Cell-culture labs keep asking us for a bench microscope that looks at living cells from below, through the floor of the vessel: an inverted microscope with two eyepieces and a camera port. People check cultures with it many times a day, so the medium mustn't be stirred or shaken while they focus. They want plain transmitted light, and phase contrast at 10x and 20x. Plan on 400 a year.

It has to take 35 to 90 mm dishes, 76 x 26 slides, 127.76 x 85.48 well plates and flasks up to 60 mm high, and now and then one of 130 mm. Cells lie anywhere from the stage's top to 6 mm above it, and focus must set to 3 µm or better. The objectives are bought: RMS thread, infinity type, 45 mm parfocal, 4x, 10x, 20x and 40x with 12, 10.6, 8 and 3.8 mm working distance. Changing them should click and take no more than 0.3 N m. Eyepieces are the 30 mm push-in kind with a 22 mm field, for eyes 58 to 72 mm apart. A C-mount camera of up to 1 kg with a 1/2 inch sensor must work while someone is looking. Hands rest on the stage with up to 20 N.

It stands on a 700 mm deep bench under a shelf at 600 mm, in a 260 mm wide gap, and one person carries it, so stay under 15 kg. Power is 100 to 240 V through an IEC C14 inlet. Expect 5 to 40 °C, spilt medium and daily wiping with 70% ethanol. We're a small optical instrument shop: any moulds must be simple two-part tools, and one fitter builds and aligns each instrument, so parts should find their own places.

The designer's answer:

**What the brief turns into**

The hard cases are a 20 N hand on the stage, a 3 µm focus step, a 130 mm flask under the lamp, and a 22 mm field carried from under the stage to a seated user's eyes.

**1. The stage stays still and the objectives move**

A moving stage would shake the medium and put the hand's load on the focus drive. At a 6 mm pinion radius, 20 N adds 120 N mm to the roughly 60 N mm of the lifted parts. So the stage is screwed across both legs of a U-shaped body, and the turret rises between them on a bought ball guide.

The objective shoulder is 208 mm above the bench, so focus lies at 253 mm. The carriage meets the body 2 mm down and the guide bracket 9 mm up. That covers 251 to 262 mm against a stage top at 254.

**2. A thick stage, thin where the objectives swing**

The 40x works 3.8 mm from the cells, so its tip works from 4 mm below to 2 mm above the stage's top. A plate 16 mm thick throughout would need a much larger opening. Thinned to 3 mm over a 150 mm circle, even an unpierced plate would sink about 13 µm under a 20 N hand and undo a 3 µm setting. So the recess from below is only 98 mm wide, for the 83 mm that the objectives sweep and the keyhole's relief. It leaves 3 mm round the keyhole; from 33 mm behind the axis its roof slopes down at the turret's 20° until the plate is 16 mm thick again. The keyhole follows the objectives' path. The 3 mm lip is up to 19 mm wide. Taking a 20 mm wide strip of it as a cantilever, 20 N gives 13 MPa (20 × 19 × 6 / (20 × 3²)), well within 6061-T6.

**3. One fold and a relay**

Light goes down, meets one mirror at 22.5°, and rises forward at 45° straight into the eyepiece head. A second mirror would be one more face to align.

The tube lens is 451 mm along the path from the objective. With plain parallel light, the edge of the field would be 27.6 mm off axis there (451 × 11/180), needing a lens of over 55 mm. A relay avoids that:
- a 150 mm lens under the turret forms a first image;
- a field lens just past it bends the outer rays inward;
- a 160 mm lens makes the light parallel again for a 25 mm tube lens of 180 mm.

The field lens, some 7 mm past the first image, also enlarges it by about 5%, so together they act like a tube lens of about 177 mm (180 × 150/160 × 1.05).

**4. Light from above, with room for flasks**

The condenser's underside is 72 mm above the stage. For tall flasks, one cone-point screw frees it with its mount, leaving 147 mm under the arm.

Two 80 mm lenses make a 40 mm pair with an aperture of 0.25. At 74 mm from the cells, the steepest rays start 19 mm off axis, inside the 21 mm clear radius. The remaining 1.9 mm covers the 10x field's 1.1 mm radius. A larger aperture would need a wider condenser or less flask room.

A slider in the focal plane carries a clear hole and two phase annuli, each with its own centring screws. The light is a 9 W LED on a lid that lifts off.

**5. Two focus speeds on one axis**

One turn of the 24-tooth, module 0.5 pinion lifts 37.7 mm, so 3 µm would be 0.03° of knob: hopeless by hand. A second slide for fine focus would add a guide to the stack. Instead, four 14:52 gear pairs sit inside the left coarse knob and give 190:1, or 0.198 mm a turn. A 100-mark dial then reads 2 µm.

A tube ties both coarse knobs to the gear carrier, and the fine shaft runs through that tube. A 60 N wave washer brakes the carrier with about 180 N mm (60 × 0.2 × 15), three times what the weight needs. The weight also keeps the rack teeth on one flank.

A collar limits the brake adjustment to about 0.5 N m, an estimate to be tested. If the fine knob is turned on with the carriage at a stop, that torque puts 48 N on the last gear pair, about 160 MPa on its teeth (48 / (2.5 × 0.4 × 0.3)). So the last pair is brass. Some 13 N reaches the acetal gears before it, about 43 MPa. These sums leave out the notch at the tooth root, so fatigue from repeated stops has to be worked out.

**6. A turret that clicks**

The disc turns on a stud tilted 20°, so one objective stands upright and the opposite one leans 40°, clear of the stage. A 4 mm ball on a coil spring drops into radial V notches at 24.5 mm radius. With friction of 0.1, the side force is about 1.4 times the spring's 4.8 to 7.1 N, giving 165 to 242 N mm; bearing drag adds about 22. The ball's 9 N could lift the disc off its race (9 × 55 = 495 N mm), but the stud's 25 N spring holds it (25 × 30.5 = 760 N mm).

**7. Eyes and camera together**

A fixed 50:50 plate sends half the light up a vertical camera port, so the camera's weight doesn't bend the port. A switching mirror would give all the light to one side, but never serve both at once.

Each eyepiece arm swings about the beam that enters it, so its prism stays aligned. At 42 mm radius, with 82 to 127° between the arms, the eyes are 55.1 to 75.2 mm apart. A 120 N wave spring in each hinge holds the setting.

**How the pieces are made**
- **Body, lamp arm, head:** sand-cast A356 with 5 mm walls, 1.2° draft and 2.5 mm of stock on seats. The U with its hollow legs needs cores, which a two-part die can't give. Powder coated.
- **Stage, slider, carriage, arms:** milled 6061 with rounded inside corners. The slope in the stage's recess is cut with the plate tipped 20°. Stage and slider are hard anodised against wear and ethanol.
- **Rings, tubes, lens seats:** turned, with thread reliefs. Sleeves and turret disc are brass, which cuts cleanly and runs well on steel.
- **Lamp cover, coarse knobs, acetal gears:** moulded, everything along one pull.
- **Base plate:** laser-cut galvanised steel.
- **Bought:** optics, ball guide, iris, LED, supply, switch, inlet, spring washers and screws. The coil springs for turret and annuli are wound to our own sizes.

**Order of assembly**
1. Fit the relay lens and dowels. Press in the left sleeve with its tension ring already on, then check the shaft's bore.
2. Lower in the complete focus slide over its dowels; add pinion shaft, limit ring, carrier, tube, gears and knobs.
3. Screw in the objectives; fit the mirror post from below, then switch, inlet and dimmer.
4. Fit the stage. Set the lamp arm on its dowels and bolt it from inside the rear leg.
5. Close the base; add condenser, relay tube and head.
6. Add eyepieces, cap and filter; centre the annuli.

**Check against the brief**
- **Plates and slides:** met. With its leftmost column on the axis, a plate overhangs the right edge by 23 mm. Slides lie front to back.
- **Dishes:** met for 60 to 90 mm, not yet for 35 mm. The opening is about 27 mm front to back at the axis, so a 35 mm dish tips if it is moved more than about 3 mm forward or 5 mm back. Its outer area is reached by sliding it left and turning it. The tipping stays open: a holder for these dishes must be added.
- **Flasks:** met, 72 mm, and 147 mm with the condenser off, when there is no phase contrast.
- **Focus range:** met, from 3 mm below to 8 mm above the stage's top.
- **Focus step:** 2 µm a mark, met by calculation; drift to be tested.
- **Turret torque:** 0.19 to 0.27 N m by calculation; to be tested. Friction of 0.15 would give 0.32 N m and call for a softer detent spring.
- **Plain light and phase contrast:** a clear hole and an annulus each for 10x and 20x are there; the match of annulus to objective is to be tested.
- **Objectives and eyepieces:** RMS holes and 30 mm bores, met. The full 22 mm field is to be tested, as the 18 mm prisms may dim its edge.
- **Eye spacing:** met, 55.1 to 75.2 mm.
- **Camera:** met. The 0.39x lens covers 8.6 mm against the sensor's 8 mm diagonal. A thumb screw at 0.3 N m presses with 375 N and holds at least 56 N at friction 0.15, against 10 N.
- **Hand on the stage:** strength met; focus met on the thick plate, missed on the lip. If the two 16 mm strips beside the recess, 110 mm wide together, carried 20 N alone over the 195 mm between the legs, they would sink 1.2 µm (20 × 195³ / (48 × 69000 × 110 × 16³ / 12)). A hand 60 mm to the side also twists the plate, which adds 0.9 µm under the hand (600 × 97.5 × 60 / (26000 × 110 × 16³ / 3)) and nothing on the axis. The 3 mm lip round the keyhole, taken as a 20 mm strip, sinks 15 µm or more at its edge (20 × 19³ / (3 × 69000 × 20 × 3³ / 12)). It must be made stiffer, unless the buyer agrees that hands keep off it.
- **Size and mass:** met, 594 deep (about 600 with the eyepieces closest together), 510 high, 227 wide (233 with the slider shifted), 13.1 kg.
- **Mains:** the inlet is a C14, met. The switch is listed for 230 V and the supply without an input range, so both must be specified for 100 to 240 V. Running at 100 and 240 V is to be tested, and earth continuity and insulation on every unit.
- **Temperature, ethanol:** to be tested.
- **Spills:** a kerb guards the focus slide, but medium that drains through the keyhole must be wiped off the turret. Whether it gets past the stud into the ball race is to be tested; if it does, the disc needs a cap there.
- **Two-part tools, one fitter:** met for the plastic parts; the castings also need core boxes, which the buyer must be asked about. Dowels, grooves and spigots place most parts, and the fitter trims the prisms and annuli. A stop for the head's angle and an adjuster for the mirror's tilt aren't in the model yet.
- **400 a year:** not shown; the fitter's hours per instrument have to be worked out.

Trade-offs I accept: each eye gets a quarter of the light, the 40x is lit at only 0.25 aperture, and objectives corrected for a 180 mm tube lens show about 0.98 of their marked power.

design.py (build123d, millimetres) builds the pieces and their assembly, and ends with product, the parts list, where each made piece names the folder of its shop programs. Its other words: bodies: what moves as one, the first standing still; joins: how the copies of a body hold; joints: a tree, each at 0 in the pose drawn; stops: copies that meet at the end of a range; loops: pins that close a linkage; couples: gears, screws, belts and cables; followers: pushed along until they touch; springs: their two ends; cables: drawn only; order: each copy with the way it comes from, and how far; show: about six seconds of the product at work; pushed: stays until it is moved on; bends: pressed aside as the other moves; yearly: how many are made in a year; spec: the ratings, loads, sizes and flows of such a product. Part 1 of 4:

FILE: design.py
"""Inverted trinocular biological microscope. The optical axis is the z axis, and the user sits at -y."""
import math
from functools import cache

from build123d import *


LOW = (Align.CENTER, Align.CENTER, Align.MIN)
HIGH = (Align.CENTER, Align.CENTER, Align.MAX)
DRAFT, STOCK, WALL = 1.2, 2.5, 5  # castings: draft, machining stock, wall
CLEAR = {2.5: 2.9, 3: 3.4, 4: 4.5, 6: 6.6}  # screw clearance holes
SINK = {3: 6, 4: 8}  # counterbores for cap screws
PITCH = {2.5: 0.45, 3: 0.5, 4: 0.7, 5: 0.8, 6: 1}
M3_DEEP, M3_SHORT = 8.5, 6  # blind threads
TIGHT, EASY, SLIDE_PLAY = -0.03, 0.03, 0.1  # reamed holes that grip a pin or slip over it; slots for what a hand slides


def pairs(*places):
    return [(side * x, *rest) for x, *rest in places for side in (-1, 1)]


def polar(r, angle):
    return r * math.cos(math.radians(angle)), r * math.sin(math.radians(angle))


def sag(r, d):
    return r and r - math.sqrt(r * r - d * d / 4)


def dip(ball, deep):
    """How far a ball sinks into a 90 degree notch."""
    return deep - (math.sqrt(2) - 1) * ball / 2


def flanked(d, z):
    """A spigot's dovetail groove: a cone-point screw at the height z bears on its 45 degree flank and draws the joint shut."""
    return [(d - 0.04, z - 3), (d - 6, z - 3), (d - 6, z - 0.5), (d - 0.04, z + 2.48)]


# Body. Rows: height, front, where the flare starts, its half width, where it ends, rear
FOOT_H, BASE_T, HALF = 4, 1.5, 52
BOTTOM, DECK, TOWER, TOP = FOOT_H + BASE_T, 168, 214, 238
ROWS = [(0, -162, 93, 88.5, 149, 210), (50, -158, 128, 85, 166, 208), (100, -159, 153, 77.5, 175, 205),
        (150, -166, 168, 67, 180, 201.5), (200, -172, 174, 56.5, 182, 198), (250, -176, 176, 53, 183, 195.5)]
BAY = [(112, 250), (111, 214), (105, 183), (89, 159), (63, 143), (30, 136), (-10, 147), (-48, 170), (-76, 194), (-85, 220), (-86, 250)]
BAND = [(153, 260), (151, 205), (135, 143), (100, 94), (40, 70), (-25, 82), (-75, 104), (-120, 131), (-150, 159)]
BLOCK_HALF, BLOCK_REAR, TOWER_REAR, TOWER_FRONT = 45, 14, -46, -83
WELL, WELL_Y, WELL_FLOOR, BASE_TAPPED, TOP_TAPPED = (60, 38, 6), -63, 140, 8.5, 10  # opening for the focus slide; depths of threads
KERB_Y, KERB_HALF, KERB_TOP, BOSS_D, BOSS_TOP, DECK_ROOF = -40, 34, 176, 29, 171, 161  # spills run off the deck: a kerb guards the well, and the relay lens stands proud
DECK_EDGE = [(KERB_HALF, KERB_Y), (KERB_HALF, TOWER_REAR, 5), (HALF, TOWER_REAR, 5), (HALF, 30, 5)]
BRIDGE_Z, MIRROR_Z, MIRROR_D, MIRROR_T, MIRROR_RIM, POST_D = 28, 57, 25, 4, 1, 28
BRIDGE_FACE, SLEEVE_SEAT, POST_HOLES = (90, 56, 8), 60, pairs((19, 0))
LOOM_X, LOOM_Y, P_CLIP_REACH, BOND_AT = 29, -12, 10, (-40, 8)  # wire clips and the earth screw under the bridge
BASE_HOLES = pairs((42, -122), (42, 40), (60, 199))
FEET = pairs((36, -144), (75, 186))
SWITCH_Y, PANEL_Z, PANEL_T, SWITCH_CUT = -86, 18.5, 2.5, (28.5, 22, 1.5)
PANEL, PANEL_TOP, POT_HOLES = (16, 48, 5), 32.5, ((7.3, SWITCH_Y), (3, SWITCH_Y + 7.8))
INLET_Y, INLET_Z, INLET_SEAT, INLET_CUT, INLET_HOLES = 205, 32, (54, 40, 4), (27.5, 32, 2), pairs((20, 0))  # IEC C14
LENS_D, LENS_CLEAR, RELAY_Z, LIGHT_FLOOR = 25, 23, 166.5, 125
RELAY, EXIT_LENS, TUBE_LENS, PORT_LENS = (86.9, 222.6, 5.5), (90, 256, 7), (228, 112, 5), (146, 36, 8)  # doublets: upper and lower radius, thickness
FIELD_AT, EXIT_D, EXIT_CLEAR, EXIT_AT = -150, 30, 27.5, -3  # a field lens just past the first image bends the whole 22 mm field into the exit lens, and the light leaves parallel
TUBE_LENS_AT, HUB_CLEAR, PORT_LENS_AT = -46.5, 20, -25  # shoulders

# Stage
STAGE_W, STAGE_L, STAGE_T, STAGE_AT = 208, 225, 16, (-14, 17.5)
STAGE_SKIN, STAGE_SINK, KEYHOLE_RELIEF, KEYHOLE_BREAK = 3, 5, 2, 0.4
STAGE_POCKET, STAGE_POCKET_Y, STAGE_SLOPE_Y = (98, 92, 30), 29, 33  # just what the objectives sweep; behind the keyhole its roof slopes as the turret does
STAGE_HOLES = [*pairs((23, -89)), (0, 123)]

# Lamp arm, lamp and condenser
ARM_UNDER, ARM_TOP, ARM_R, ARM_FOOT = 401, 422, 40, 14
ARM_HOLES, ARM_FACED, COVER_SINK, CABLE_Y, CABLE_D = pairs((34, 158), (34, 177)), 75, 10, 170, 28
ARM_DOWELS, DOWEL_D, DOWEL_L, MOUNT_SPIGOT, MOUNT_IN, MOUNT_CLAMP = pairs((34, 167.5)), 4, 16, 44, 9, 4.5  # one clamp screw frees the condenser for tall flasks
LIGHT_D, FILTER_W, FILTER_T, FILTER_REACH, FILTER_D = 36, 40, 10, 60, 32
COVER_R, COVER_H, COVER_REAR, COVER_CREST, COVER_WALL, RIB_PITCH = 39, 88, 112, 36, 2.8, 10
COVER_HOLES, LAMP_HOLES, LED_HOLES, LED_Z, WIRE_Y, WIRE_D = pairs((28, 100)), pairs((29.5, 0)), pairs((9.5, 0)), 40, 14, 5
COLLECTOR_D, COLLECTOR_Z, LAMP_D, LAMP_H, LAMP_LID_T, LAMP_LID_HOLES = 40, 13, 52, 42.5, 10, pairs((22, 0))  # the LED comes out with the lid
CONDENSER_LENS, LENS_Z, SPACER_H = (46, 41.4, 0, 9), 3, 12.5  # a pair, crown to crown: f 40, NA 0.25, with the slider in its focal plane
CONDENSER_Z, CONDENSER_H, SLIDER_T, SLIDER_W, SLIDER_L, SLIDER_STEP = 326, 50.5, 8, 30, 178, 26
SLIDER_Z, MOUNT_H = CONDENSER_Z + CONDENSER_H + (SLIDER_T + SLIDE_PLAY) / 2, ARM_UNDER - CONDENSER_Z - CONDENSER_H
CONDENSER_HOLES, CONDENSER_SINK = pairs((14, -27), (14, 27)), 4.5
IRIS_D, IRIS_Z, LEVER_Z, SLOT_L, SLOT_W, SLOT_FLOOR = 50, 34, 38, 62, 6, -14
IRIS_TICKS, IRIS_TICK_L, IRIS_SCALE = [(*polar(37.15, a), 44.5) for a in (225, 241, 278)], 3, Plane((0, 0, 0), (0, 0, 1), (*polar(1, 250), 0)).location
GRIP_X, GRIP_TAPPED, KEY_D, KEY_ANGLES = -63.4, 8, 4, (225, 315)  # a hex key reaches the centring screws of the annulus in use through two holes
WINDOW_D, ANNULUS_D, GLASS_SEAT, CELL_D, CELL_PLAY, CELL_FLOOR = 22, 18, 3, 23, 1, 1.5
CENTRING_Z, CENTRING_R, SPRING_D, SPRING_WIRE, SPRING_L = 4.5, 11.3, 3.1, 0.4, 7  # two screws move each annulus against two springs
CENTRING = [Plane((x, 0, CENTRING_Z), z_dir=(*polar(1, a), 0)).location for x in (-SLIDER_STEP, SLIDER_STEP) for a in KEY_ANGLES]
DIMPLE, CLICK_BALL, CLICK_STROKE, CLICK_OUT, PLUNGER_TAPPED, FILTER_CLICK = 1, 2.5, 0.8, 0.6, 11, -10  # the detents of slider and filter holder

# Turret; its own z is measured from the objectives' shoulders
TILT, SHOULDER_Z, TURRET_R, TURRET_D, RACE_D, BALL = 20, 208, 20, 70, 61, 3
RMS, RMS_PITCH, PARFOCAL = 20.32, 0.706, 45  # RMS objective thread
NOSE_FACE, NOSE_CORE, NOSE_LIGHT, NOSE_DEEP, NOSE_TAPPED = 28.5, 19.6, 14, 7, 5.5
FLUTE_D, FLUTE_OUT = 4, 1.5  # grip flutes, and how far their centres lie outside the rim
WORKING = {"4x": 12, "10x": 10.6, "20x": 8, "40x": 3.8}
DISC_UNDER, SEAT_UNDER, SEAT_T, DETENT_R, TURRET_FLUTES = -12, -19, 6.7, 24.5, 48
DETENT_D, DETENT_BALL, DETENT_DEEP, DETENT_L = 6, 4, 2.1, 2  # radial V notches, which draw the disc in from 5 degrees
DETENT_OUT = DISC_UNDER - SEAT_UNDER - SEAT_T + dip(DETENT_BALL, DETENT_DEEP)
CUP_L, CUP_BORE, CUP_DEEP, COIL_D, COIL_WIRE = 9, DETENT_BALL + 0.06, 8, 3.6, 0.5  # a cup, pressed in flush with the seat, guides the greased ball on its coil spring
COIL_L = CUP_DEEP + DETENT_OUT - DETENT_BALL + sag(DETENT_BALL / 2, COIL_D - 2 * COIL_WIRE)
SEAT_DOWELS, PIN_D, SEAT_DOWEL_IN = pairs((21, -13)), 3, 5
SEAT_HOLES, SEAT_SINK, SEAT_LIGHT, SEAT_LIGHT_D = pairs((21, -6)), 3.3, (0, -14.5), 18
TURRET = Pos(0, 0, SHOULDER_Z) * Rot(-TILT, 0, 0) * Pos(0, TURRET_R, 0)
NOSES = [Rot(0, 0, 90 * k) * Pos(0, -TURRET_R, 0) * Rot(TILT, 0, 0) for k in range(4)]

# Focus slide
DOWN, UP = 2, 9
CARRIAGE_HALF, CARRIAGE_D, CARRIAGE_Y, CARRIAGE_FRONT, TAIL_HALF, TAIL_T, RAIL_L = 15, 56, 2, -58, 26, 10, 60
CARRIAGE_TOP, CARRIAGE_BORE, ARCH_W, ARCH_TOP = TOWER - UP, 32, 12, KERB_TOP + DOWN + 1  # it arches over the kerb
RAIL_W, RAIL_GROOVE, BLOCK_W, BLOCK_GROOVE, BRACKET_DOWELS = 12, 1, 27, 1.5, pairs((36, -72))  # grooves and dowels put the objective on the optical axis
RAIL_Z, BLOCK_Z, GUIDE_H = CARRIAGE_TOP - RAIL_L / 2, 178, 13
RAIL_HOLES, RAIL_TAPPED = [RAIL_Z - 25, RAIL_Z + 25], 5.5
BLOCK_HOLES = pairs((10, BLOCK_Z - 7.5), (10, BLOCK_Z + 7.5))
BRACKET_FRONT, BRACKET_REAR, BRACKET_HALF, BRACKET_H, BRACKET_LEG, BRACKET_HOLES = -80, -48, 44, 18, 50, pairs((36, -62))
BLOCK_SINK, BRACKET_SINK, BLOCK_SEAT, BLOCK_POCKET = 5, 6, CARRIAGE_FRONT + RAIL_GROOVE - GUIDE_H, (BLOCK_W + EASY, 80, 7)
DOWELS = [(x, y, z) for places, z in ((BRACKET_DOWELS, TOWER), (ARM_DOWELS, TOP)) for x, y in places]
RACK_X, RACK_W, RACK_ENDS, RACK_HOLES, RACK_GAPS = -21, 10, (-18, 132), [155, 188], range(-9, 5)

# Focus drive; places along its axis are measured from the middle of the body.
# Three shafts nest: the fine shaft, the tube that ties both coarse knobs to the braked gear carrier, and the short pinion shaft.
KNOB_Y, KNOB_Z = -52.5, 64
LEFT, RIGHT = (Plane((0, KNOB_Y, KNOB_Z), (0, 1, 0), (side, 0, 0)).location for side in (-1, 1))
FINE_D, TUBE_D, SHAFT_D, SLEEVE_D, JOURNAL_D, RING_THREAD = 3, 7.94, 10.5, 16, 14, 24  # the bores that they run in
GROUND_D, TUBE_BORE, TUBE_END, TUBE_FLAT, BUSH_D, BUSH_L, SHAFT_BORE, SHAFT_FLAT = 7.9, 4, 85, 3.5, 6, 4, 8.2, 4.9  # an 8 mm tube, ground to run in 5/16 in
PINION_M, PINION_Z, PINION_W, RACK_BACKLASH = 0.5, 24, 12, 0.12  # 37.7 mm a turn
GEAR_M, SMALL_Z, LARGE_Z, SHIFT, BACKLASH = 0.4, 14, 52, 0.3, 0.04  # four meshes: 190 to 1, 0.2 mm a turn
SMALL_W, LARGE_W, GEAR_STEP, SPIGOT_D, GEAR_BORE, LAY_R = 3, 2.5, 2.8, 4.5, FINE_D + EASY, GEAR_M * (SMALL_Z + LARGE_Z) / 2
PINION_AT, SLEEVE_AT, RING_AT, WAVE_AT, CARRIER_AT, HUB_AT, WHEEL_AT, LINK_AT, LINK_END, GEAR_AT = -RACK_X - PINION_W / 2, 51, 52.5, 59, 61.2, 67.4, 72.4, 75.1, 77.6, 77.7
COARSE_AT, COARSE_L, COARSE_ROOM, COARSE_WALL, FINE_AT, FINE_END = 70, 24, 16.3, 2.5, 89.5, 104
FINE_W, LAY_W, SHAFT_L = COARSE_AT + COARSE_ROOM - GEAR_AT - 2 * GEAR_STEP, GEAR_AT + SMALL_W - GEAR_STEP - WHEEL_AT, WHEEL_AT + LARGE_W - PINION_AT
CARRIER_T, GEAR_FLOOR, LINK_T, FLANGE_T, WHEEL_HUB_L = LINK_AT - CARRIER_AT, WHEEL_AT - CARRIER_AT - 0.2, LINK_END - LINK_AT, LINK_END - COARSE_AT, WHEEL_AT - HUB_AT
WHEEL_HUB, LINK_D, LAY_ROOM, THRUST_T, TENSION_TURN = 18, 42, 8, 1.6, 180  # a collar stops the tension ring at 0.5 N m, which the fine gears bear
KNOB_HOLES = [polar(17.5, a) for a in (70, 180, 290)]
DIAL_D, DIAL_T, GRIP_D, FINE_L, FINE_FLUTES, TICKS, TICK_DEEP = 45, 4, 27, 19, 20, 100, 0.15
RACK_Y = KNOB_Y - PINION_M * PINION_Z / 2
COARSE_RANGE = [math.degrees(mm / (KNOB_Y - RACK_Y)) for mm in (-DOWN, UP)]
HUB_SET, KNOB_SET, KNOB_TAPPED, FINE_SET, RING_SET, RING_TAPPED = 3.4, FLANGE_T / 2, 13, 9, 3.25, 20  # set screws
LIMIT_R, LIMIT_TURN, KNOB_PIN = 21, 86.5, 125  # the right ring carries a pin that the knob's pin meets: the upper focus limit, drawn wide open
PINS_MEET = 2 * math.degrees(math.asin(PIN_D / 2 / LIMIT_R))
LIMIT_PINS = [polar(LIMIT_R, KNOB_PIN - a) for a in (LIMIT_TURN + PINS_MEET, 0)]
LIMIT_RANGE = [LIMIT_TURN - COARSE_RANGE[0] - a for a in (360 - 2 * PINS_MEET, 0)]
DRUM_D, DRUM_L, DRUM_END, DRUM_SINK, LIMIT_SET = 36, 14.5, COARSE_AT - THRUST_T - SLEEVE_AT, 4.5, 11  # a thumb screw locks that ring on a fixed drum
DRUM_HOLES = [polar(12, a) for a in (30, 150, 270)]

# Head; its own z runs up the beam from the seat on the body
INCLINE, SEAT_Y, HEAD_L = 45, -141, 147
HEAD = Pos(0, SEAT_Y, MIRROR_Z - SEAT_Y) * Rot(INCLINE, 0, 0)
MIRROR = Pos(0, 0, MIRROR_Z - BRIDGE_Z) * Rot(INCLINE / 2, 0, 0) * Pos(0, 0, -MIRROR_T)  # on its post
HEAD_ENDS = ((48.5, -40, 38.5), (33, -35, 28))  # half width, lower face, upper face
SPLIT_Z, PORT_H, PORT_THREAD, C_MOUNT, NECK_H = 62, 65, 36, 25.4, 9.5
PORT = Pos(0, 0, SPLIT_Z) * Rot(-INCLINE, 0, 0)
DOVETAIL_D, DOVETAIL_THREAD, CLAMP_Z, PLUG_AT, PLUG_D = 50, 36, 10, (-40, 2, 67), 8
DOVETAIL_IN, DOVETAIL_END, CLAMP_ANGLES, CONE_IN, PORT_FACE, PLUG_FACE = 19, -15, (270, 60, 120), 1.875, 56, 13
CAMERA_D, CAMERA_IN, CAMERA_LOCK = 30, 22, 48  # the camera tube is stowed under the cap; it is drawn out 19 mm to focus, turned square and clamped
HUB_D, HUB_T, HUB_SINK, HUB_IN, NOTCH_Y, NOTCH_D, PLATE, HUB_HOLES = 36, 7, 3.5, 111, -24, 16, (24, 52, 1.5), [polar(22, a) for a in (30, 150, 270)]
PLATE_SEAT = Pos(0, 0, SPLIT_Z - HEAD_L) * Rot(-90 - INCLINE / 2, 0, 0) * Pos(0, 0, -PLATE[2])  # on the hub; the plate turns half the light up the port
EYE_R, EYE_ANGLE, EYE_RANGE = 42, 58, (-34, 11)  # eye spacing 55 to 75
EYE_HALF, EYE_H, KNUCKLE, EYE_GAP, STOP_R, PRISM, TUBE_THREAD = 20.5, 71, 35, 1, 18.4, 18, 30  # straight-sided prism housings
PRISM_Z, POCKET = {1: 19, -1: 54.5}, (EYE_R + PRISM + 7, PRISM + 2, 5.5)  # right arm, left arm
LID_L, LID_W, LID_T, LID_WRAP = 57, 25, 0.8, 48
PIVOT_D, PIVOT_L, PIVOT_BREAK, SHIM_T, NUT_AT, NUT_H, NUT_THREAD = 23, 3.5, 0.4, 0.2, 5.9, 4, 22  # a ring nut and a wave spring hold each arm on its sleeve's flange with 120 N
SPANNER_HOLES, SPANNER_D, SPANNER_DEEP, HINGE_TAPPED, HINGE_CORE = pairs((12.7, 0)), 1.5, 2.5, 7.5, 9.2
STOP_D, STOP_ANGLE, STOP_IN, STOP_SLOT, TUBE_IN, TUBE_TAPPED = 2, 120, 3.5, 2, 10.2, 8.6
PRISM_SET_X, LOCK_Z, TUBE_H, EYEPIECE_D = 39, 66.5, 52, 30  # 30 mm eyepiece standard
DRAG_Z, HOOK_ANGLES, HOOK_D, HOOK_Z, HOOK_DEEP, TUBE_FLANGE, TUBE_TURN = 35, (90, 210, 330), 2.5, 2.5, 3, 42, {1: 24, -1: -6}  # a nylon-tipped screw keeps the eyepiece from turning
ARMS = {1: HEAD * Pos(0, 0, HEAD_L + HUB_T + EYE_GAP) * Rot(0, 0, EYE_ANGLE - 90),
        -1: HEAD * Pos(0, 0, HEAD_L + HUB_T + EYE_GAP) * Rot(0, 0, -EYE_ANGLE - 90)}

# Electrics
SUPPLY_Y, SUPPLY_HOLES, EARTH_AT = 95, [(0, 75.5), (0, 114.5)], (-45, 170)
BOARD_Y, BOARD_W, BOARD_L, BOARD_T, STANDOFF_H = -122, 62, 46, 1.6, 8
BOARD_HOLES = pairs((26.5, -18.5), (26.5, 18.5))
BOARD_Z = FOOT_H + STANDOFF_H
PLUGS, PLUG_PITCH = {"supply": (-14, 17), "lamp": (0, 17), "dimmer": (12, 17)}, 2.5  # first contacts

# Inside the bought switch: at each pole a sprung plunger in the rocker's stem slides over the fulcrum of a contact blade and tips it
ROCKER_Z, ROCKER_TILT, STEM_W, STEM_L, POLES, SWITCH_FLOOR = -1, 8, 4.4, 9, (-4.5, 4.5), -15.5
BLADE_Z, BLADE_TILT, BLADE_L, BLADE_W, BLADE_T, EAR_GAP, EAR_H = -13, 12, 16, 4, 0.6, 5.4, 4.2
TOGGLE_D, TOGGLE_SEAT, TOGGLE_SPRING_D, TOGGLE_WIRE, TOGGLE_SPRING_L = 2.5, 2, 2.4, 0.35, 7
TOGGLE_REACH = TOGGLE_SEAT + ((ROCKER_Z - BLADE_Z) * math.cos(math.radians(BLADE_TILT)) - BLADE_T - TOGGLE_D / 2) / math.cos(math.radians(BLADE_TILT + ROCKER_TILT))

# Turned pieces: the outside and the bore, each as (diameter, height) from the bottom up
COLLAR = WAVE_AT - SLEEVE_AT + TENSION_TURN / 360
SLEEVE_ENDS = (PINION_AT + PINION_W + 0.1 - SLEEVE_AT, HUB_AT - 0.1 - SLEEVE_AT)
SLEEVE = ([(15.4, SLEEVE_ENDS[0]), (15.4, -12), (SLEEVE_D + 0.04, -11), (SLEEVE_D + 0.04, 0), (22.6, 0), (RING_THREAD, 0.7), (RING_THREAD, COLLAR - 2), (22.4, COLLAR - 2), (22.4, COLLAR),
           (24.8, COLLAR), (24.8, 10), (JOURNAL_D - 0.04, 10), (JOURNAL_D - 0.04, SLEEVE_ENDS[1])], [(SHAFT_D, z) for z in SLEEVE_ENDS])
LOCK_SLEEVE = ([(15.4, -12), (SLEEVE_D - 0.03, -11), (SLEEVE_D - 0.03, 0), (DRUM_D - 0.06, 0), (DRUM_D - 0.06, LIMIT_SET - 2), (DRUM_D - 1, LIMIT_SET - 2), (DRUM_D - 1, LIMIT_SET + 2),
                (DRUM_D - 0.06, LIMIT_SET + 2), (DRUM_D - 0.06, DRUM_L + 0.1), (38, DRUM_L + 0.1), (38, DRUM_END)], [(TUBE_D, -12), (TUBE_D, DRUM_END)])
LIMIT_RING = ([(56, 0.3), (58, 1.3), (58, 17.7), (57, 18.2)], [(DRUM_D, 0.3), (DRUM_D, DRUM_L), (50, DRUM_L), (50, 18.2)])
RING = ([(56, 0), (58, 1), (58, 16.2), (57, 16.7)], [(RING_THREAD, 0), (RING_THREAD, WAVE_AT - RING_AT), (50, WAVE_AT - RING_AT), (50, 16.7)])
CARRIER = ([(43, 0), (44, 0.5), (44, CARRIER_T + 1.5)],
           [(JOURNAL_D, 0), (JOURNAL_D, 5.7), (19.5, 5.7), (19.5, GEAR_FLOOR), (22, GEAR_FLOOR), (22, CARRIER_T), (LINK_D, CARRIER_T), (LINK_D, CARRIER_T + 1.5)])
LINK = ([(LINK_D - 0.04, 0), (LINK_D - 0.04, LINK_T)], [(TUBE_D, 0), (TUBE_D, LINK_T)])
COARSE_TUBE = ([(GROUND_D - 0.4, -TUBE_END), (GROUND_D, 0.6 - TUBE_END), (GROUND_D, LINK_END)],
               [(BUSH_D + TIGHT, -TUBE_END), (BUSH_D + TIGHT, BUSH_L - TUBE_END), (TUBE_BORE, BUSH_L - TUBE_END), (TUBE_BORE, LINK_END - BUSH_L), (BUSH_D + TIGHT, LINK_END - BUSH_L), (BUSH_D + TIGHT, LINK_END)])
KNOB_HUB = ([(47, 0), (48, 0.5), (48, FLANGE_T)], [(TUBE_D, 0), (TUBE_D, FLANGE_T)])
FINE_KNOB = ([(DIAL_D, 0), (DIAL_D, DIAL_T), (GRIP_D, DIAL_T), (GRIP_D, FINE_L - 1), (GRIP_D - 2, FINE_L)], [])
DISC = ([(TURRET_D - 1, -14.5), (TURRET_D, -14), (TURRET_D, -3.9), (26.6, 4)],
        [(RACE_D + BALL + 0.04, -14.5), (RACE_D + BALL + 0.04, DISC_UNDER), (6.03, DISC_UNDER), (6.03, -1), (12.6, -1), (12.6, 4)])
NOSE = [(NOSE_LIGHT, -20), (NOSE_LIGHT, -NOSE_DEEP), (NOSE_CORE, -NOSE_DEEP), (NOSE_CORE, -NOSE_TAPPED), (RMS, -NOSE_TAPPED), (RMS, 0), (NOSE_FACE, 0), (NOSE_FACE, 8)]  # the hole for an objective
SEAT = ([(65, 0), (66, 0.5), (66, DISC_UNDER - BALL - SEAT_UNDER), (RACE_D - BALL - 0.04, DISC_UNDER - BALL - SEAT_UNDER), (RACE_D - BALL - 0.04, SEAT_T)], [(5, 0), (5, SEAT_T)])
CUP = ([(DETENT_D - 1, -CUP_L), (DETENT_D, 1.5 - CUP_L), (DETENT_D, 0)], [])
POST = ([(46, -5), (46, 0), (POST_D - 0.04, 0), (POST_D - 0.04, 32)], [])
DOVETAIL = ([(33, DOVETAIL_END), (33, -11), (34.6, -11), (DOVETAIL_THREAD, -10.3), (DOVETAIL_THREAD, -2), (34.4, -2), (34.4, 0), (DOVETAIL_D - 0.04, 0), *flanked(DOVETAIL_D, CLAMP_Z),
             (DOVETAIL_D - 0.04, 15), (48, 16)], [(EXIT_CLEAR, DOVETAIL_END), (EXIT_CLEAR, EXIT_AT), (EXIT_D + 0.1, EXIT_AT), (EXIT_D + 0.1, 16)])
LIGHT_TUBE = ([(28, FIELD_AT - 6), (28, DOVETAIL_END), (EXIT_CLEAR + 0.05, DOVETAIL_END), (EXIT_CLEAR + 0.05, -6), (27, -5)],
              [(LENS_D + 0.1, FIELD_AT - 6), (LENS_D + 0.1, FIELD_AT), (24, FIELD_AT), (24, -5)])  # it carries the field lens and shuts out stray light
HUB = ([(32, -HUB_IN), (32, -12), (HUB_D - 0.04, -10), (HUB_D - 0.04, 0), (54, 0), (54, HUB_T - 0.5), (53, HUB_T)],
       [(HUB_CLEAR, -HUB_IN), (HUB_CLEAR, TUBE_LENS_AT), (LENS_D + 0.1, TUBE_LENS_AT), (LENS_D + 0.1, HUB_T - HINGE_CORE), (TUBE_THREAD - 1, HUB_T - HINGE_CORE), (TUBE_THREAD - 1, HUB_T)])
HINGE_STUB = [(28.6, -5.8), (TUBE_THREAD, -5.1), (TUBE_THREAD, -1.5), (28.4, -1.5), (28.4, 0)]
HINGE = ([*HINGE_STUB, (34, 0), (34, EYE_GAP), (PIVOT_D - 0.04, EYE_GAP), (PIVOT_D - 0.04, NUT_AT), (20.8, NUT_AT), (20.8, NUT_AT + 1.3), (NUT_THREAD, NUT_AT + 1.3),
          (NUT_THREAD, NUT_AT + NUT_H - 0.5), (21, NUT_AT + NUT_H)], [(PRISM, -5.8), (PRISM, NUT_AT + NUT_H)])
HINGE_NUT = ([(28.5, 0), (28.5, NUT_H)], [(NUT_THREAD, 0), (NUT_THREAD, NUT_H)])
HINGE_CAP = ([*HINGE_STUB, (36, 0), (36, 1.5), (35, 2)], [])
EYE_TUBE = ([(28.6, -7), (TUBE_THREAD, -6.3), (TUBE_THREAD, -2), (28.4, -2), (28.4, 0), (TUBE_FLANGE, 0), (TUBE_FLANGE, 5), (38, 7), (38, TUBE_H)],
            [(25, -7), (25, 24), (EYEPIECE_D, 24), (EYEPIECE_D, TUBE_H - 0.5), (EYEPIECE_D + 1, TUBE_H)])
PORT_TUBE = ([(28, -26), (33, -23.5), (33, -10), (34.6, -10), (PORT_THREAD, -9.3), (PORT_THREAD, -2), (34.4, -2), (34.4, 0), (48, 0), (48, NECK_H)],
             [(LENS_CLEAR, -26), (LENS_CLEAR, PORT_LENS_AT), (LENS_D + 0.1, PORT_LENS_AT), (LENS_D + 0.1, -CAMERA_IN), (CAMERA_D, -CAMERA_IN), (CAMERA_D, NECK_H)])
CAMERA_TUBE = ([(29.2, -CAMERA_IN), (CAMERA_D - 0.05, 0.5 - CAMERA_IN), (CAMERA_D - 0.05, NECK_H), (24.2, NECK_H), (24.2, NECK_H + 1.3), (C_MOUNT, NECK_H + 1.3), (C_MOUNT, NECK_H + 3.5),
                (24.4, NECK_H + 4)], [(26, -CAMERA_IN), (26, 0), (21, 0), (21, NECK_H + 4)])  # C-mount
CAP = ([(56, 0), (58, 1), (58, 8), (56, 9)], [(C_MOUNT + 0.2, 0), (C_MOUNT + 0.2, 5), (0, 5)])
LAMP = ([(71.5, 0), (71.5, 4), (LAMP_D, 4), *[p for z in range(15, 30, 6) for p in ((LAMP_D, z), (42, z), (42, z + 3), (LAMP_D, z + 3))], (LAMP_D, LAMP_H)],
        [(COLLECTOR_D + 0.1, 0), (COLLECTOR_D + 0.1, COLLECTOR_Z), (LIGHT_D, COLLECTOR_Z), (LIGHT_D, LAMP_H)])  # its flange centres the cover
LAMP_LID = ([(LIGHT_D - 0.1, 0), (LIGHT_D - 0.1, LAMP_H - LED_Z), (LAMP_D, LAMP_H - LED_Z), (LAMP_D, LAMP_LID_T - 0.5), (LAMP_D - 1, LAMP_LID_T)], [])
MOUNT = ([(75.5, 0), (78, MOUNT_H), (MOUNT_SPIGOT - 0.04, MOUNT_H), *flanked(MOUNT_SPIGOT, MOUNT_H + MOUNT_CLAMP), (MOUNT_SPIGOT - 0.04, MOUNT_H + 8), (43, MOUNT_H + 8.5)], [(28, 0), (28, MOUNT_H + 8.5)])
CONDENSER = ([(68.5, 0), (70.5, 1), (75.5, CONDENSER_H)], [(42, 0), (42, LENS_Z), (46.1, LENS_Z), (46.1, IRIS_Z), (IRIS_D + 0.1, IRIS_Z), (IRIS_D + 0.1, CONDENSER_H)])
CELL = ([(CELL_D, 0), (CELL_D, 0.5), (20.6, 6)], [(16, 0), (16, GLASS_SEAT), (ANNULUS_D + 0.1, GLASS_SEAT), (ANNULUS_D + 0.1, 6)])  # screws and springs bear on the cone and keep it down
SPACER = ([(45.9, 0), (45.9, SPACER_H)], [(43, 0), (43, SPACER_H)])
GRIP = ([(3.2, -7), (4, -6.6), (4, -1.5), (3.1, -1.5), (3.1, 0), (5, 0), (5, 14), (10, 14), (10, 23), (8, 24)], [])
LEVER = ([(2.4, -4.5), (3, -4.2), (3, -1.3), (2.3, -1.3), (2.3, 0), (4.5, 0), (4.5, 18.5), (3.5, 19)], [])


def outline(*corners):
    """A polygon; a corner's third number is its radius."""
    with BuildSketch() as sketch:
        Polygon(*[c[:2] for c in corners], align=None)
        for x, y, r in (c for c in corners if len(c) > 2):
            fillet(sketch.vertices().sort_by_distance((x, y, 0))[0], r)
    return sketch.sketch


def symmetric(*half):
    return outline(*half, *[(-x, *rest) for x, *rest in half[::-1] if x])


def turned(outside, bore=()):
    """A round piece. A bore that ends on diameter 0 is blind."""
    first, last = outside[0][1], outside[-1][1]
    inside = [*bore, (0, last)] if bore and bore[-1][0] == 0 else bore or [(0, first), (0, last)]
    with BuildPart() as piece:
        with BuildSketch(Plane.XZ):
            Polygon(*[(d / 2, z) for d, z in dict.fromkeys([*outside, *inside[::-1]])], align=None)
        revolve(axis=Axis.Z)
    return piece.part


def drafted(corners, half):
    """A side view (y, z, radius), its corners counter-clockwise, drawn out with draft to both sides of the parting plane x = 0."""
    points = [Vector(c[:2]) for c in corners]
    inward = [Vector(0, 0, 1).cross(b - a).normalized() for a, b in zip(points, points[1:] + points[:1])]
    moves = [(a + b) / (1 + a.dot(b)) * math.tan(math.radians(DRAFT)) for a, b in zip(inward[-1:] + inward, inward)]
    with BuildPart() as piece:
        for x in (-half, 0, half):
            with BuildSketch(Plane.YZ.offset(x)):
                add(outline(*[(y + m.X * abs(x), z + m.Y * abs(x), *r) for (y, z, *r), m in zip(corners, moves)]))
        loft(ruled=True)
    return piece.part


def drilled(d, depth, tap=0, tapped=0):
    """A hole down from z = 0, with the drill's point, tapped to a depth if tap is given."""
    mouth = [(tap, -tapped), (tap, 0)] if tap else []
    return turned([(0, -depth - 0.3 * d), (d, -depth), (d, -tapped), *mouth])


def tapped(d, depth):
    return drilled(d - PITCH[d], depth + 3 * PITCH[d], d, depth)


def sunk_thread(d, length, reach):
    """A hole up from z = 0: a thread, and clearance beyond it."""
    return turned([(d, 0), (d, length), (CLEAR[d], length), (CLEAR[d], reach)])


def vee(length, depth):
    """What a 90 degree cutter sweeps as its point runs along x."""
    with BuildPart() as groove:
        with BuildSketch(Plane.YZ):
            Polygon((0, 0), (depth, depth), (-depth, depth), align=None)
        extrude(amount=length / 2, both=True)
        with Locations(*[Pos(x, 0) * Rot(0, 0, 90) for x in (-length / 2, length / 2)]):
            Cone(0, depth, depth, align=LOW)
    return groove.part


def radial(angle, r, z):
    """A place that looks outward from the z axis."""
    return facing((*polar(r, angle), z), (*polar(1, angle), 0))


def facing(at, way):
    return Plane(at, z_dir=way).location


def gear(m, z, shift=0, start=0):
    """Involute teeth, 20 degrees, one of them centred on the angle start."""
    pressure, pitch = math.radians(20), m * z / 2
    base, root, tip = pitch * math.cos(pressure), pitch - m * (1.25 - shift), pitch + m * (1 + shift)
    involute = lambda r: math.tan(a := math.acos(min(base / r, 1))) - a
    half = lambda r: math.degrees((m * (math.pi / 2 + 2 * shift * math.tan(pressure)) - BACKLASH) / (2 * pitch) + involute(pitch) - involute(r))
    low = max(base, root)
    with BuildSketch() as sketch:
        with BuildLine():
            for a in (start + 360 * k / z for k in range(z)):
                for side in (-1, 1):
                    ThreePointArc(*[polar(r, a + side * half(r)) for r in (low, (low + tip) / 2, tip)])
                    if low > root:
                        Line(polar(root, a + side * half(low)), polar(low, a + side * half(low)))
                Line(polar(tip, a - half(tip)), polar(tip, a + half(tip)))
                Line(polar(root, a + half(low)), polar(root, a + 360 / z - half(low)))
        make_face()
    return sketch.sketch


# ---------------------------------------------------------------- body
def body_loft(wall):
    with BuildPart() as form:
        for z, front, start, wide, end, rear in ROWS:
            half = HALF - wall - (z / 55 if wall else 0)
            wide = max(wide - wall, half + 1)
            with BuildSketch(Plane.XY.offset(z)):
                add(symmetric((0, front - 1 + wall), (half, front + wall, 13 - wall), (half, start + wall / 2, 12), (wide, end + wall / 2, 4), (wide, rear - wall, 7 - wall), (0, rear + 2 - wall)))
        loft()
    return form.part


def bay(*steps):
    """The U between the legs, lofted across the body through (x, scale) steps."""
    with BuildPart() as cut:
        for x, size in steps:
            with BuildSketch(Plane.YZ.offset(x)):
                with BuildLine():
                    curve = Spline([(14 + (y - 14) * size, 250 + (z - 250) * size + 20 * (z == 250)) for y, z in BAY])
                    Line(curve @ 1, curve @ 0)
                make_face()
        loft(ruled=True)
    return cut.part


def band():
    """The shallow band that sweeps round the U and up into the head."""
    with BuildPart() as cut:
        for x, grow in ((47, 0), (56, 0.05)):
            with BuildSketch(Plane((x, 0, 250), (0, 1, 0), (1, 0, 0.025))):
                with BuildLine():
                    place = lambda y, z: (y * (1 + grow), (z - 250) * (1 + grow))
                    curve = Spline([place(*p) for p in BAND])
                    Polyline(curve @ 1, place(-190, 163), place(-190, 260), curve @ 0)
                make_face()
        loft()
    return cut.part


def seat_line(lift, y):
    """The point (y, z) at y on the head's seat, moved out by lift."""
    return y, MIRROR_Z - 2 * SEAT_Y + y + lift * math.sqrt(2)


@cache
def body_form():
    """The outside of the casting, with its stock."""
    top = TOP + STOCK
    with BuildPart() as form:
        add(body_loft(0))
        add(drafted([(-200, -10), (230, -10), (230, top), (top - seat_line(STOCK, 0)[1], top), seat_line(STOCK, -171), (-165.5, 162), (-168.5, 155), (-200, 125)], 95), mode=Mode.INTERSECT)
        add(bay((-56, 1.06), (-45, 0.985), (0, 0.975), (45, 0.985), (56, 1.06)), mode=Mode.SUBTRACT)
        add([band(), band().mirror(Plane.YZ)], mode=Mode.SUBTRACT)
        steps = [(KERB_Y, BOSS_TOP), (KERB_Y, KERB_TOP), (TOWER_REAR, KERB_TOP), (TOWER_REAR, TOWER)]
        add(drafted([(BLOCK_REAR, 120), (BLOCK_REAR, BOSS_TOP + STOCK), *[(y + STOCK, z + STOCK) for y, z in steps], (-95, TOWER + STOCK), (-95, 120)], BLOCK_HALF))
        with Locations(*[side * Pos(0, 0, SLEEVE_AT + STOCK) for side in (LEFT, RIGHT)]):
            Cone(20, 19, 6, align=HIGH)
    return form.part


@cache
def body_room():
    """What the core leaves hollow."""
    with BuildPart() as room:
        add(body_loft(WALL))
        with BuildSketch(Plane.YZ):
            add(outline((-200, -10), (230, -10), (230, TOP - 10), (TOP - 10 - seat_line(-11, 0)[1], TOP - 10), seat_line(-11, -159), (-161, 148), (-200, 110)))
        extrude(amount=95, both=True, mode=Mode.INTERSECT)
        add(bay((-60, 1.04), (60, 1.04)), mode=Mode.SUBTRACT)
        with BuildSketch(Plane.YZ):
            add(outline((BLOCK_REAR - 6, 110), (BLOCK_REAR - 6, DECK_ROOF, 4), (TOWER_REAR - 6, DECK_ROOF, 10), (TOWER_REAR - 6, TOWER - 11, 4), (-105, TOWER - 11), (-105, 110)))
        extrude(amount=BLOCK_HALF - WALL, both=True)
        with Locations((0, 0, BRIDGE_Z - STOCK)):  # the bridge that carries the mirror
            Box(2 * HALF, 40, 8 + STOCK, align=LOW, mode=Mode.SUBTRACT)
        with Locations(*[side * Pos(0, 0, SLEEVE_AT - 12) for side in (LEFT, RIGHT)]):
            Cylinder(16, 12, align=LOW, mode=Mode.SUBTRACT)
        with Locations(*BASE_HOLES):
            Cylinder(7, 20, align=LOW, mode=Mode.SUBTRACT)
        with Locations((0, INLET_Y + 3, 0)):
            Box(56, 18, INLET_Z + 22, align=LOW, mode=Mode.SUBTRACT)
    return room.part


def make_body():
    with BuildPart() as body:
        add(body_form())
        add(body_room(), mode=Mode.SUBTRACT)
        split(bisect_by=Plane.XY.offset(BOTTOM))
        split(bisect_by=Plane.XY.offset(TOP), keep=Keep.BOTTOM)
        split(bisect_by=Plane(HEAD), keep=Keep.BOTTOM)
        for z, front, rear in ((TOWER, TOWER_FRONT, 0), (KERB_TOP, TOWER_REAR, 30), (BOSS_TOP, KERB_Y, 30)):
            with Locations((0, (front + rear) / 2, z)):
                Box(2 * BLOCK_HALF + 2, rear - front, 80, align=LOW, mode=Mode.SUBTRACT)
        with BuildSketch(Plane.XY.offset(DECK)):
            add(symmetric(*DECK_EDGE))
            Circle(BOSS_D / 2, mode=Mode.SUBTRACT)
        extrude(amount=20, mode=Mode.SUBTRACT)
        with BuildSketch(Plane.XY.offset(WELL_FLOOR)):
            with Locations((0, WELL_Y)):
                RectangleRounded(*WELL)
        extrude(amount=80, mode=Mode.SUBTRACT)
        add(turned([(LENS_CLEAR, LIGHT_FLOOR), (LENS_CLEAR, RELAY_Z), (LENS_D + 0.1, RELAY_Z), (LENS_D + 0.1, BOSS_TOP)]), mode=Mode.SUBTRACT)
        with BuildSketch(Plane.XY.offset(BRIDGE_Z)):  # bare metal for the mirror post, the wire clips and the earth tag
            RectangleRounded(*BRIDGE_FACE)
        extrude(amount=-10, mode=Mode.SUBTRACT)
        for d, places in ((POST_D, [(0, 0)]), (3, POST_HOLES), (4, [BOND_AT, *pairs((LOOM_X + P_CLIP_REACH, LOOM_Y))])):
            with Locations(*[(x, y, BRIDGE_Z) for x, y in places]):
                Cylinder(d / 2, 12, align=LOW, mode=Mode.SUBTRACT)
        with Locations(LEFT, RIGHT):
            add(turned([(SLEEVE_D, 0), (SLEEVE_D, SLEEVE_AT), (SLEEVE_SEAT, SLEEVE_AT), (SLEEVE_SEAT, HALF + STOCK)]), mode=Mode.SUBTRACT)
        with Locations(*[RIGHT * Pos(x, y, SLEEVE_AT) for x, y in DRUM_HOLES]):
            add(tapped(3, M3_DEEP), mode=Mode.SUBTRACT)
        with Locations(*DOWELS):
            Cylinder((DOWEL_D + TIGHT) / 2, 14, align=HIGH, mode=Mode.SUBTRACT)
        with Locations(HEAD):
            Cylinder(DOVETAIL_THREAD / 2, 14, align=HIGH, mode=Mode.SUBTRACT)
        with Locations(*[(x, y, TOP) for x, y in STAGE_HOLES], *[(x, y, TOWER) for x, y in BRACKET_HOLES]):
            add(tapped(4, TOP_TAPPED), mode=Mode.SUBTRACT)
        with Locations(*[facing((x, y, BOTTOM), (0, 0, -1)) for x, y in BASE_HOLES]):
            add(tapped(4, BASE_TAPPED), mode=Mode.SUBTRACT)
        with Locations(*[(x, y, TOP) for x, y in ARM_HOLES]):
            Cylinder(CLEAR[6] / 2, 14, align=HIGH, mode=Mode.SUBTRACT)
        with Locations((0, CABLE_Y, TOP)):
            Cylinder(CABLE_D / 2, 14, align=HIGH, mode=Mode.SUBTRACT)
        with BuildSketch():  # both walls are thinned to panels for the switch and the dimmer
            with Locations(*pairs((HALF - PANEL_T - PANEL[0] / 2, SWITCH_Y))):
                RectangleRounded(*PANEL)
        extrude(amount=PANEL_TOP, mode=Mode.SUBTRACT)
        with BuildSketch(Plane.YZ):
            with Locations((SWITCH_Y, PANEL_Z)):
                RectangleRounded(*SWITCH_CUT)
        extrude(amount=-HALF - 1, mode=Mode.SUBTRACT)
        for d, y in POT_HOLES:  # potentiometer and its tab
            with Locations(facing((HALF, y, PANEL_Z), (1, 0, 0))):
                Cylinder(d / 2, 10, mode=Mode.SUBTRACT)
        with BuildSketch(Plane.XZ.offset(-INLET_Y)):
            with Locations((0, INLET_Z)):
                RectangleRounded(*INLET_SEAT)
        extrude(amount=-10, mode=Mode.SUBTRACT)
        with BuildSketch(Plane.XZ.offset(-INLET_Y)):
            with Locations((0, INLET_Z)):
                RectangleRounded(*INLET_CUT)
                with Locations(*INLET_HOLES):
                    Circle(1.5)
        extrude(amount=10, mode=Mode.SUBTRACT)
    return body.part


def make_base_plate():
    _, front, start, wide, end, rear = ROWS[0]
    with BuildPart() as plate:
        with BuildSketch():
            add(symmetric((HALF - 1, front + 2, 12), (HALF - 1, start + 6, 12), (wide - 1.5, end + 3, 4), (wide - 1.5, rear - 1.5, 6)))
            for d, places in ((CLEAR[4], BASE_HOLES), (CLEAR[3], SUPPLY_HOLES), (4, [EARTH_AT]), (4.2, [(x, y + BOARD_Y) for x, y in BOARD_HOLES])):
                with Locations(*places):
                    Circle(d / 2, mode=Mode.SUBTRACT)
            with Locations((0, SUPPLY_Y + 55)):  # vents
                with GridLocations(8, 0, 7, 1):
                    SlotOverall(24, 3, rotation=90, mode=Mode.SUBTRACT)
        extrude(amount=BASE_T)
    return plate.part


def keyhole():
    """It follows the path of the objectives."""
    with BuildSketch() as opening:
        with BuildLine():
            ThreePointArc((-42, 17), (-8, -11), (33, -3))
            ThreePointArc((33, -3), (43, 21), (17, 24))
            ThreePointArc((17, 24), (-5, 14), (-30, 25.5))
            ThreePointArc((-30, 25.5), (-40, 26), (-42, 17))
        make_face()
        fillet(vertices(), 6)
    return opening.sketch


def make_stage():
    with BuildPart() as recess:
        with BuildSketch():
            with Locations((0, STAGE_POCKET_Y)):
                RectangleRounded(*STAGE_POCKET)
        extrude(amount=STAGE_T - STAGE_SKIN)
        split(bisect_by=Plane(Pos(0, STAGE_SLOPE_Y, STAGE_T - STAGE_SKIN) * Rot(-TILT, 0, 0)), keep=Keep.BOTTOM)
    with BuildPart() as stage:
        with BuildSketch():
            with Locations(STAGE_AT):
                RectangleRounded(STAGE_W, STAGE_L, 4)
        extrude(amount=STAGE_T)
        add(recess.part, mode=Mode.SUBTRACT)
        with BuildSketch():
            add(keyhole())
        extrude(amount=STAGE_T, mode=Mode.SUBTRACT)
        for z, size in ((STAGE_T - STAGE_SKIN, KEYHOLE_RELIEF), (STAGE_T, KEYHOLE_BREAK)):  # the relief clears the 40x at the top of the stroke
            chamfer(stage.faces().filter_by(Plane.XY).filter_by_position(Axis.Z, z - 0.1, z + 0.1)[0].inner_wires()[0].edges(), size)
        with Locations(*[(x, y, STAGE_T) for x, y in STAGE_HOLES]):
            CounterBoreHole(CLEAR[4] / 2, SINK[4] / 2, STAGE_SINK)
    return stage.part


# ---------------------------------------------------------------- lamp arm
@cache
def arm_form():
    foot, top, under = TOP - STOCK, ARM_TOP + STOCK, ARM_UNDER - STOCK
    with BuildPart() as form:
        add(drafted([(146, foot), (196, foot), (190.5, top, 47), (-50, top), (-50, under), (45, under), (ARM_FACED - 3, ARM_UNDER), (140, ARM_UNDER, 20)], 52))
        with BuildSketch(Plane.XZ):
            add(symmetric((50.5, foot - 1), (41, top + 1)))
        extrude(amount=220, both=True, mode=Mode.INTERSECT)
        fillet([e for e in form.edges() if abs(e.center().X) > 30 and e.center().Y > 0 and e.center().Z > foot + 5], 2)
        with BuildSketch():
            with BuildLine():
                Polyline((ARM_R, 0), (ARM_R, COVER_REAR - 2), (54, 150), (54, 220), (-54, 220), (-54, 150), (-ARM_R, COVER_REAR - 2), (-ARM_R, 0))
                ThreePointArc((-ARM_R, 0), (0, -ARM_R), (ARM_R, 0))
            make_face()
        extrude(amount=top + 1, mode=Mode.INTERSECT)
    return form.part


@cache
def arm_room():
    """The hollow column and the duct that leads the wires under the lamp cover."""
    with BuildPart() as room:
        with BuildSketch(Plane.YZ):
            add(outline((151, TOP + ARM_FOOT), (190, TOP + ARM_FOOT), (184.5, ARM_TOP - 5, 38), (100, ARM_TOP - 5), (100, ARM_TOP + 10), (46, ARM_TOP + 10), (46, ARM_UNDER + 5, 4), (145.5, ARM_UNDER + 5, 26)))
        extrude(amount=50, both=True)
        with BuildSketch(Plane.XZ):
            add(symmetric((45, TOP), (35.5, ARM_TOP + 12)))
        extrude(amount=220, both=True, mode=Mode.INTERSECT)
        with BuildSketch():
            add(symmetric((21, 0), (21, 104), (50, 150), (50, 220)))
        extrude(amount=ARM_TOP + 12, mode=Mode.INTERSECT)
        with Locations((0, CABLE_Y, TOP - 5)):
            Cylinder(CABLE_D / 2, ARM_FOOT + 10, align=LOW)
    return room.part


def make_lamp_arm():
    with BuildPart() as arm:
        add(arm_form())
        add(arm_room(), mode=Mode.SUBTRACT)
        split(bisect_by=Plane.XY.offset(TOP))
        split(bisect_by=Plane.XY.offset(ARM_TOP), keep=Keep.BOTTOM)
        with Locations((0, ARM_FACED - 100, ARM_UNDER)):
            Box(100, 200, 10, align=HIGH, mode=Mode.SUBTRACT)
        with BuildSketch(Plane.XY.offset(ARM_TOP - FILTER_T)):
            SlotCenterPoint((0, -FILTER_REACH), (0, 0), FILTER_W + SLIDE_PLAY)
        extrude(amount=FILTER_T, mode=Mode.SUBTRACT)
        with Locations((0, 0, ARM_TOP)):
            Cylinder(LIGHT_D / 2, 30, align=HIGH, mode=Mode.SUBTRACT)
            with Locations(*LAMP_HOLES):
                add(tapped(3, M3_DEEP), mode=Mode.SUBTRACT)
        with Locations(*[facing((x, y, ARM_UNDER), (0, 0, -1)) for x, y in COVER_HOLES]):
            CounterBoreHole(CLEAR[3] / 2, SINK[3] / 2, COVER_SINK, 30)
        for d, places in ((6, ARM_HOLES), (DOWEL_D + EASY, ARM_DOWELS)):
            with Locations(*[(x, y, TOP) for x, y in places]):
                Cylinder(d / 2, ARM_FOOT + 2, align=LOW, mode=Mode.SUBTRACT)
        with Locations((0, 0, ARM_UNDER)):  # the condenser's socket and its clamp screw
            Cylinder(MOUNT_SPIGOT / 2, MOUNT_IN, align=LOW, mode=Mode.SUBTRACT)
            with Locations(radial(0, 0, MOUNT_CLAMP)):
                Cylinder(2.5, ARM_R + 1, align=LOW, mode=Mode.SUBTRACT)
        with Locations(facing((FILTER_W / 2, FILTER_CLICK, ARM_TOP - FILTER_T / 2), (1, 0, 0))):
            add(sunk_thread(4, PLUNGER_TAPPED, ARM_R), mode=Mode.SUBTRACT)
    return arm.part

def cover_form(wall):
    r, rear = COVER_R - wall, COVER_REAR - wall
    with BuildPart() as form:
        with BuildSketch():
            with BuildLine():
                Polyline((r, 0), (r, rear), (-r, rear), (-r, 0))
                ThreePointArc((-r, 0), (0, -r), (r, 0))
            make_face()
        extrude(amount=COVER_H - wall, taper=1)
        split(bisect_by=Plane(cover_back(COVER_CREST)).offset(-wall), keep=Keep.BOTTOM)
        fillet(form.faces().sort_by(Axis.Z)[-1].edges(), 3.5 - wall)
    return form.part


def cover_back(y):
    """The place at y on the cover's sloping back."""
    rise, run = COVER_H - 4, COVER_REAR - COVER_CREST
    return Plane((0, y, COVER_H - (y - COVER_CREST) * rise / run), (1, 0, 0), (0, rise, run)).location


def make_lamp_cover():
    with BuildPart() as groove:
        with BuildSketch(Pos(COVER_R, 0, 0) * Rot(0, -1, 0) * Plane.XY.offset(8)):
            Polygon((-0.8, -1.6), (1, -3.4), (1, 3.4), (-0.8, 1.6), align=None)
        extrude(amount=COVER_H)
    with BuildPart() as cover:
        add(cover_form(0))
        with Locations(*[Pos(0, y) * Rot(0, 0, a) for y in range(RIB_PITCH // 2, 100, RIB_PITCH) for a in (0, 180)], *[Rot(0, 0, -7.5 - 15 * k) for k in range(12)]):
            add(groove.part, mode=Mode.SUBTRACT)
        with Locations(*[cover_back(y) * Pos(0, 0, 5) * Rot(0, 90, 0) for y in range(45, 100, RIB_PITCH)]):
            Cylinder(6, 2 * COVER_R, mode=Mode.SUBTRACT)
        add(cover_form(COVER_WALL), mode=Mode.SUBTRACT)
        for y in range(50, 100, RIB_PITCH):  # vents
            with BuildSketch(Plane.XY.offset(cover_back(y).position.Z - 10)):
                with Locations((0, y)):
                    SlotOverall(40, 2)
            extrude(amount=14, taper=-3, mode=Mode.SUBTRACT)
        with BuildPart(mode=Mode.PRIVATE) as bosses:
            with Locations(*COVER_HOLES):
                Cone(2.8, 3.1, 22, align=LOW)
                Cone(1.2, 1.1, 12.5, align=LOW, mode=Mode.SUBTRACT)
            add(cover_form(COVER_WALL / 2), mode=Mode.INTERSECT)
        add(bosses.part)
    return cover.part


def make_lamp_housing():
    with BuildPart() as housing:
        add(turned(*LAMP))
        with Locations(*LAMP_HOLES):
            Hole(CLEAR[3] / 2)
        with Locations(*[(x, y, LAMP_H) for x, y in LAMP_LID_HOLES]):
            add(tapped(3, M3_SHORT), mode=Mode.SUBTRACT)
    return housing.part


def make_lamp_lid():
    with BuildPart() as lid:
        add(turned(*LAMP_LID))
        for d, places in ((CLEAR[3], LAMP_LID_HOLES), (2.5, LED_HOLES), (WIRE_D, [(0, WIRE_Y)])):
            with Locations(*places):
                Hole(d / 2)
    return lid.part


def make_filter_holder():
    with BuildPart() as holder:
        with BuildSketch():
            with BuildLine():
                r = FILTER_W / 2
                FilletPolyline((r, 0), (r, -FILTER_REACH), (-r, -FILTER_REACH), (-r, 0), radius=7)
                ThreePointArc((-r, 0), (0, r), (r, 0))
            make_face()
        extrude(amount=FILTER_T - 0.3)
        with Locations((0, 0, FILTER_T - 0.3)):
            CounterBoreHole(FILTER_D / 2 - 1.5, FILTER_D / 2 + 0.1, GLASS_SEAT)
        with Locations(facing((FILTER_W / 2, FILTER_CLICK, FILTER_T / 2), (-1, 0, 0))):
            Cone(DIMPLE, 0, DIMPLE, align=LOW, mode=Mode.SUBTRACT)
    return holder.part


def make_condenser_mount():
    with BuildPart() as mount:
        add(turned(*MOUNT))
        Box(80, SLIDER_W + SLIDE_PLAY, SLIDER_T + SLIDE_PLAY, align=LOW, mode=Mode.SUBTRACT)  # its walls guide the slider from end to end
        with Locations(*[(x, y, MOUNT_H) for x, y in CONDENSER_HOLES]):
            CounterBoreHole(CLEAR[3] / 2, SINK[3] / 2, CONDENSER_SINK)
        with Locations(*[radial(a, SLIDER_W / 2, CENTRING_Z) for a in KEY_ANGLES]):
            Cylinder(KEY_D / 2, 25, align=LOW, mode=Mode.SUBTRACT)
        with Locations(radial(90, SLIDER_W / 2, (SLIDER_T + SLIDE_PLAY) / 2)):
            add(sunk_thread(4, PLUNGER_TAPPED, 25), mode=Mode.SUBTRACT)
    return mount.part


def make_condenser():
    with BuildPart() as condenser:
        add(turned(*CONDENSER))
        with Locations(*[(x, y, CONDENSER_H) for x, y in CONDENSER_HOLES]):
            add(tapped(3, M3_SHORT), mode=Mode.SUBTRACT)
        with BuildSketch(Plane.XZ.offset(-SLOT_FLOOR)):
            with Locations((0, LEVER_Z)):
                SlotOverall(SLOT_L, SLOT_W)
        extrude(amount=30, mode=Mode.SUBTRACT)
        with Locations(*[Pos(tick) * IRIS_SCALE for tick in IRIS_TICKS]):
            add(vee(IRIS_TICK_L, 1.5), mode=Mode.SUBTRACT)
    return condenser.part


def make_lens_spacer():
    return turned(*SPACER)
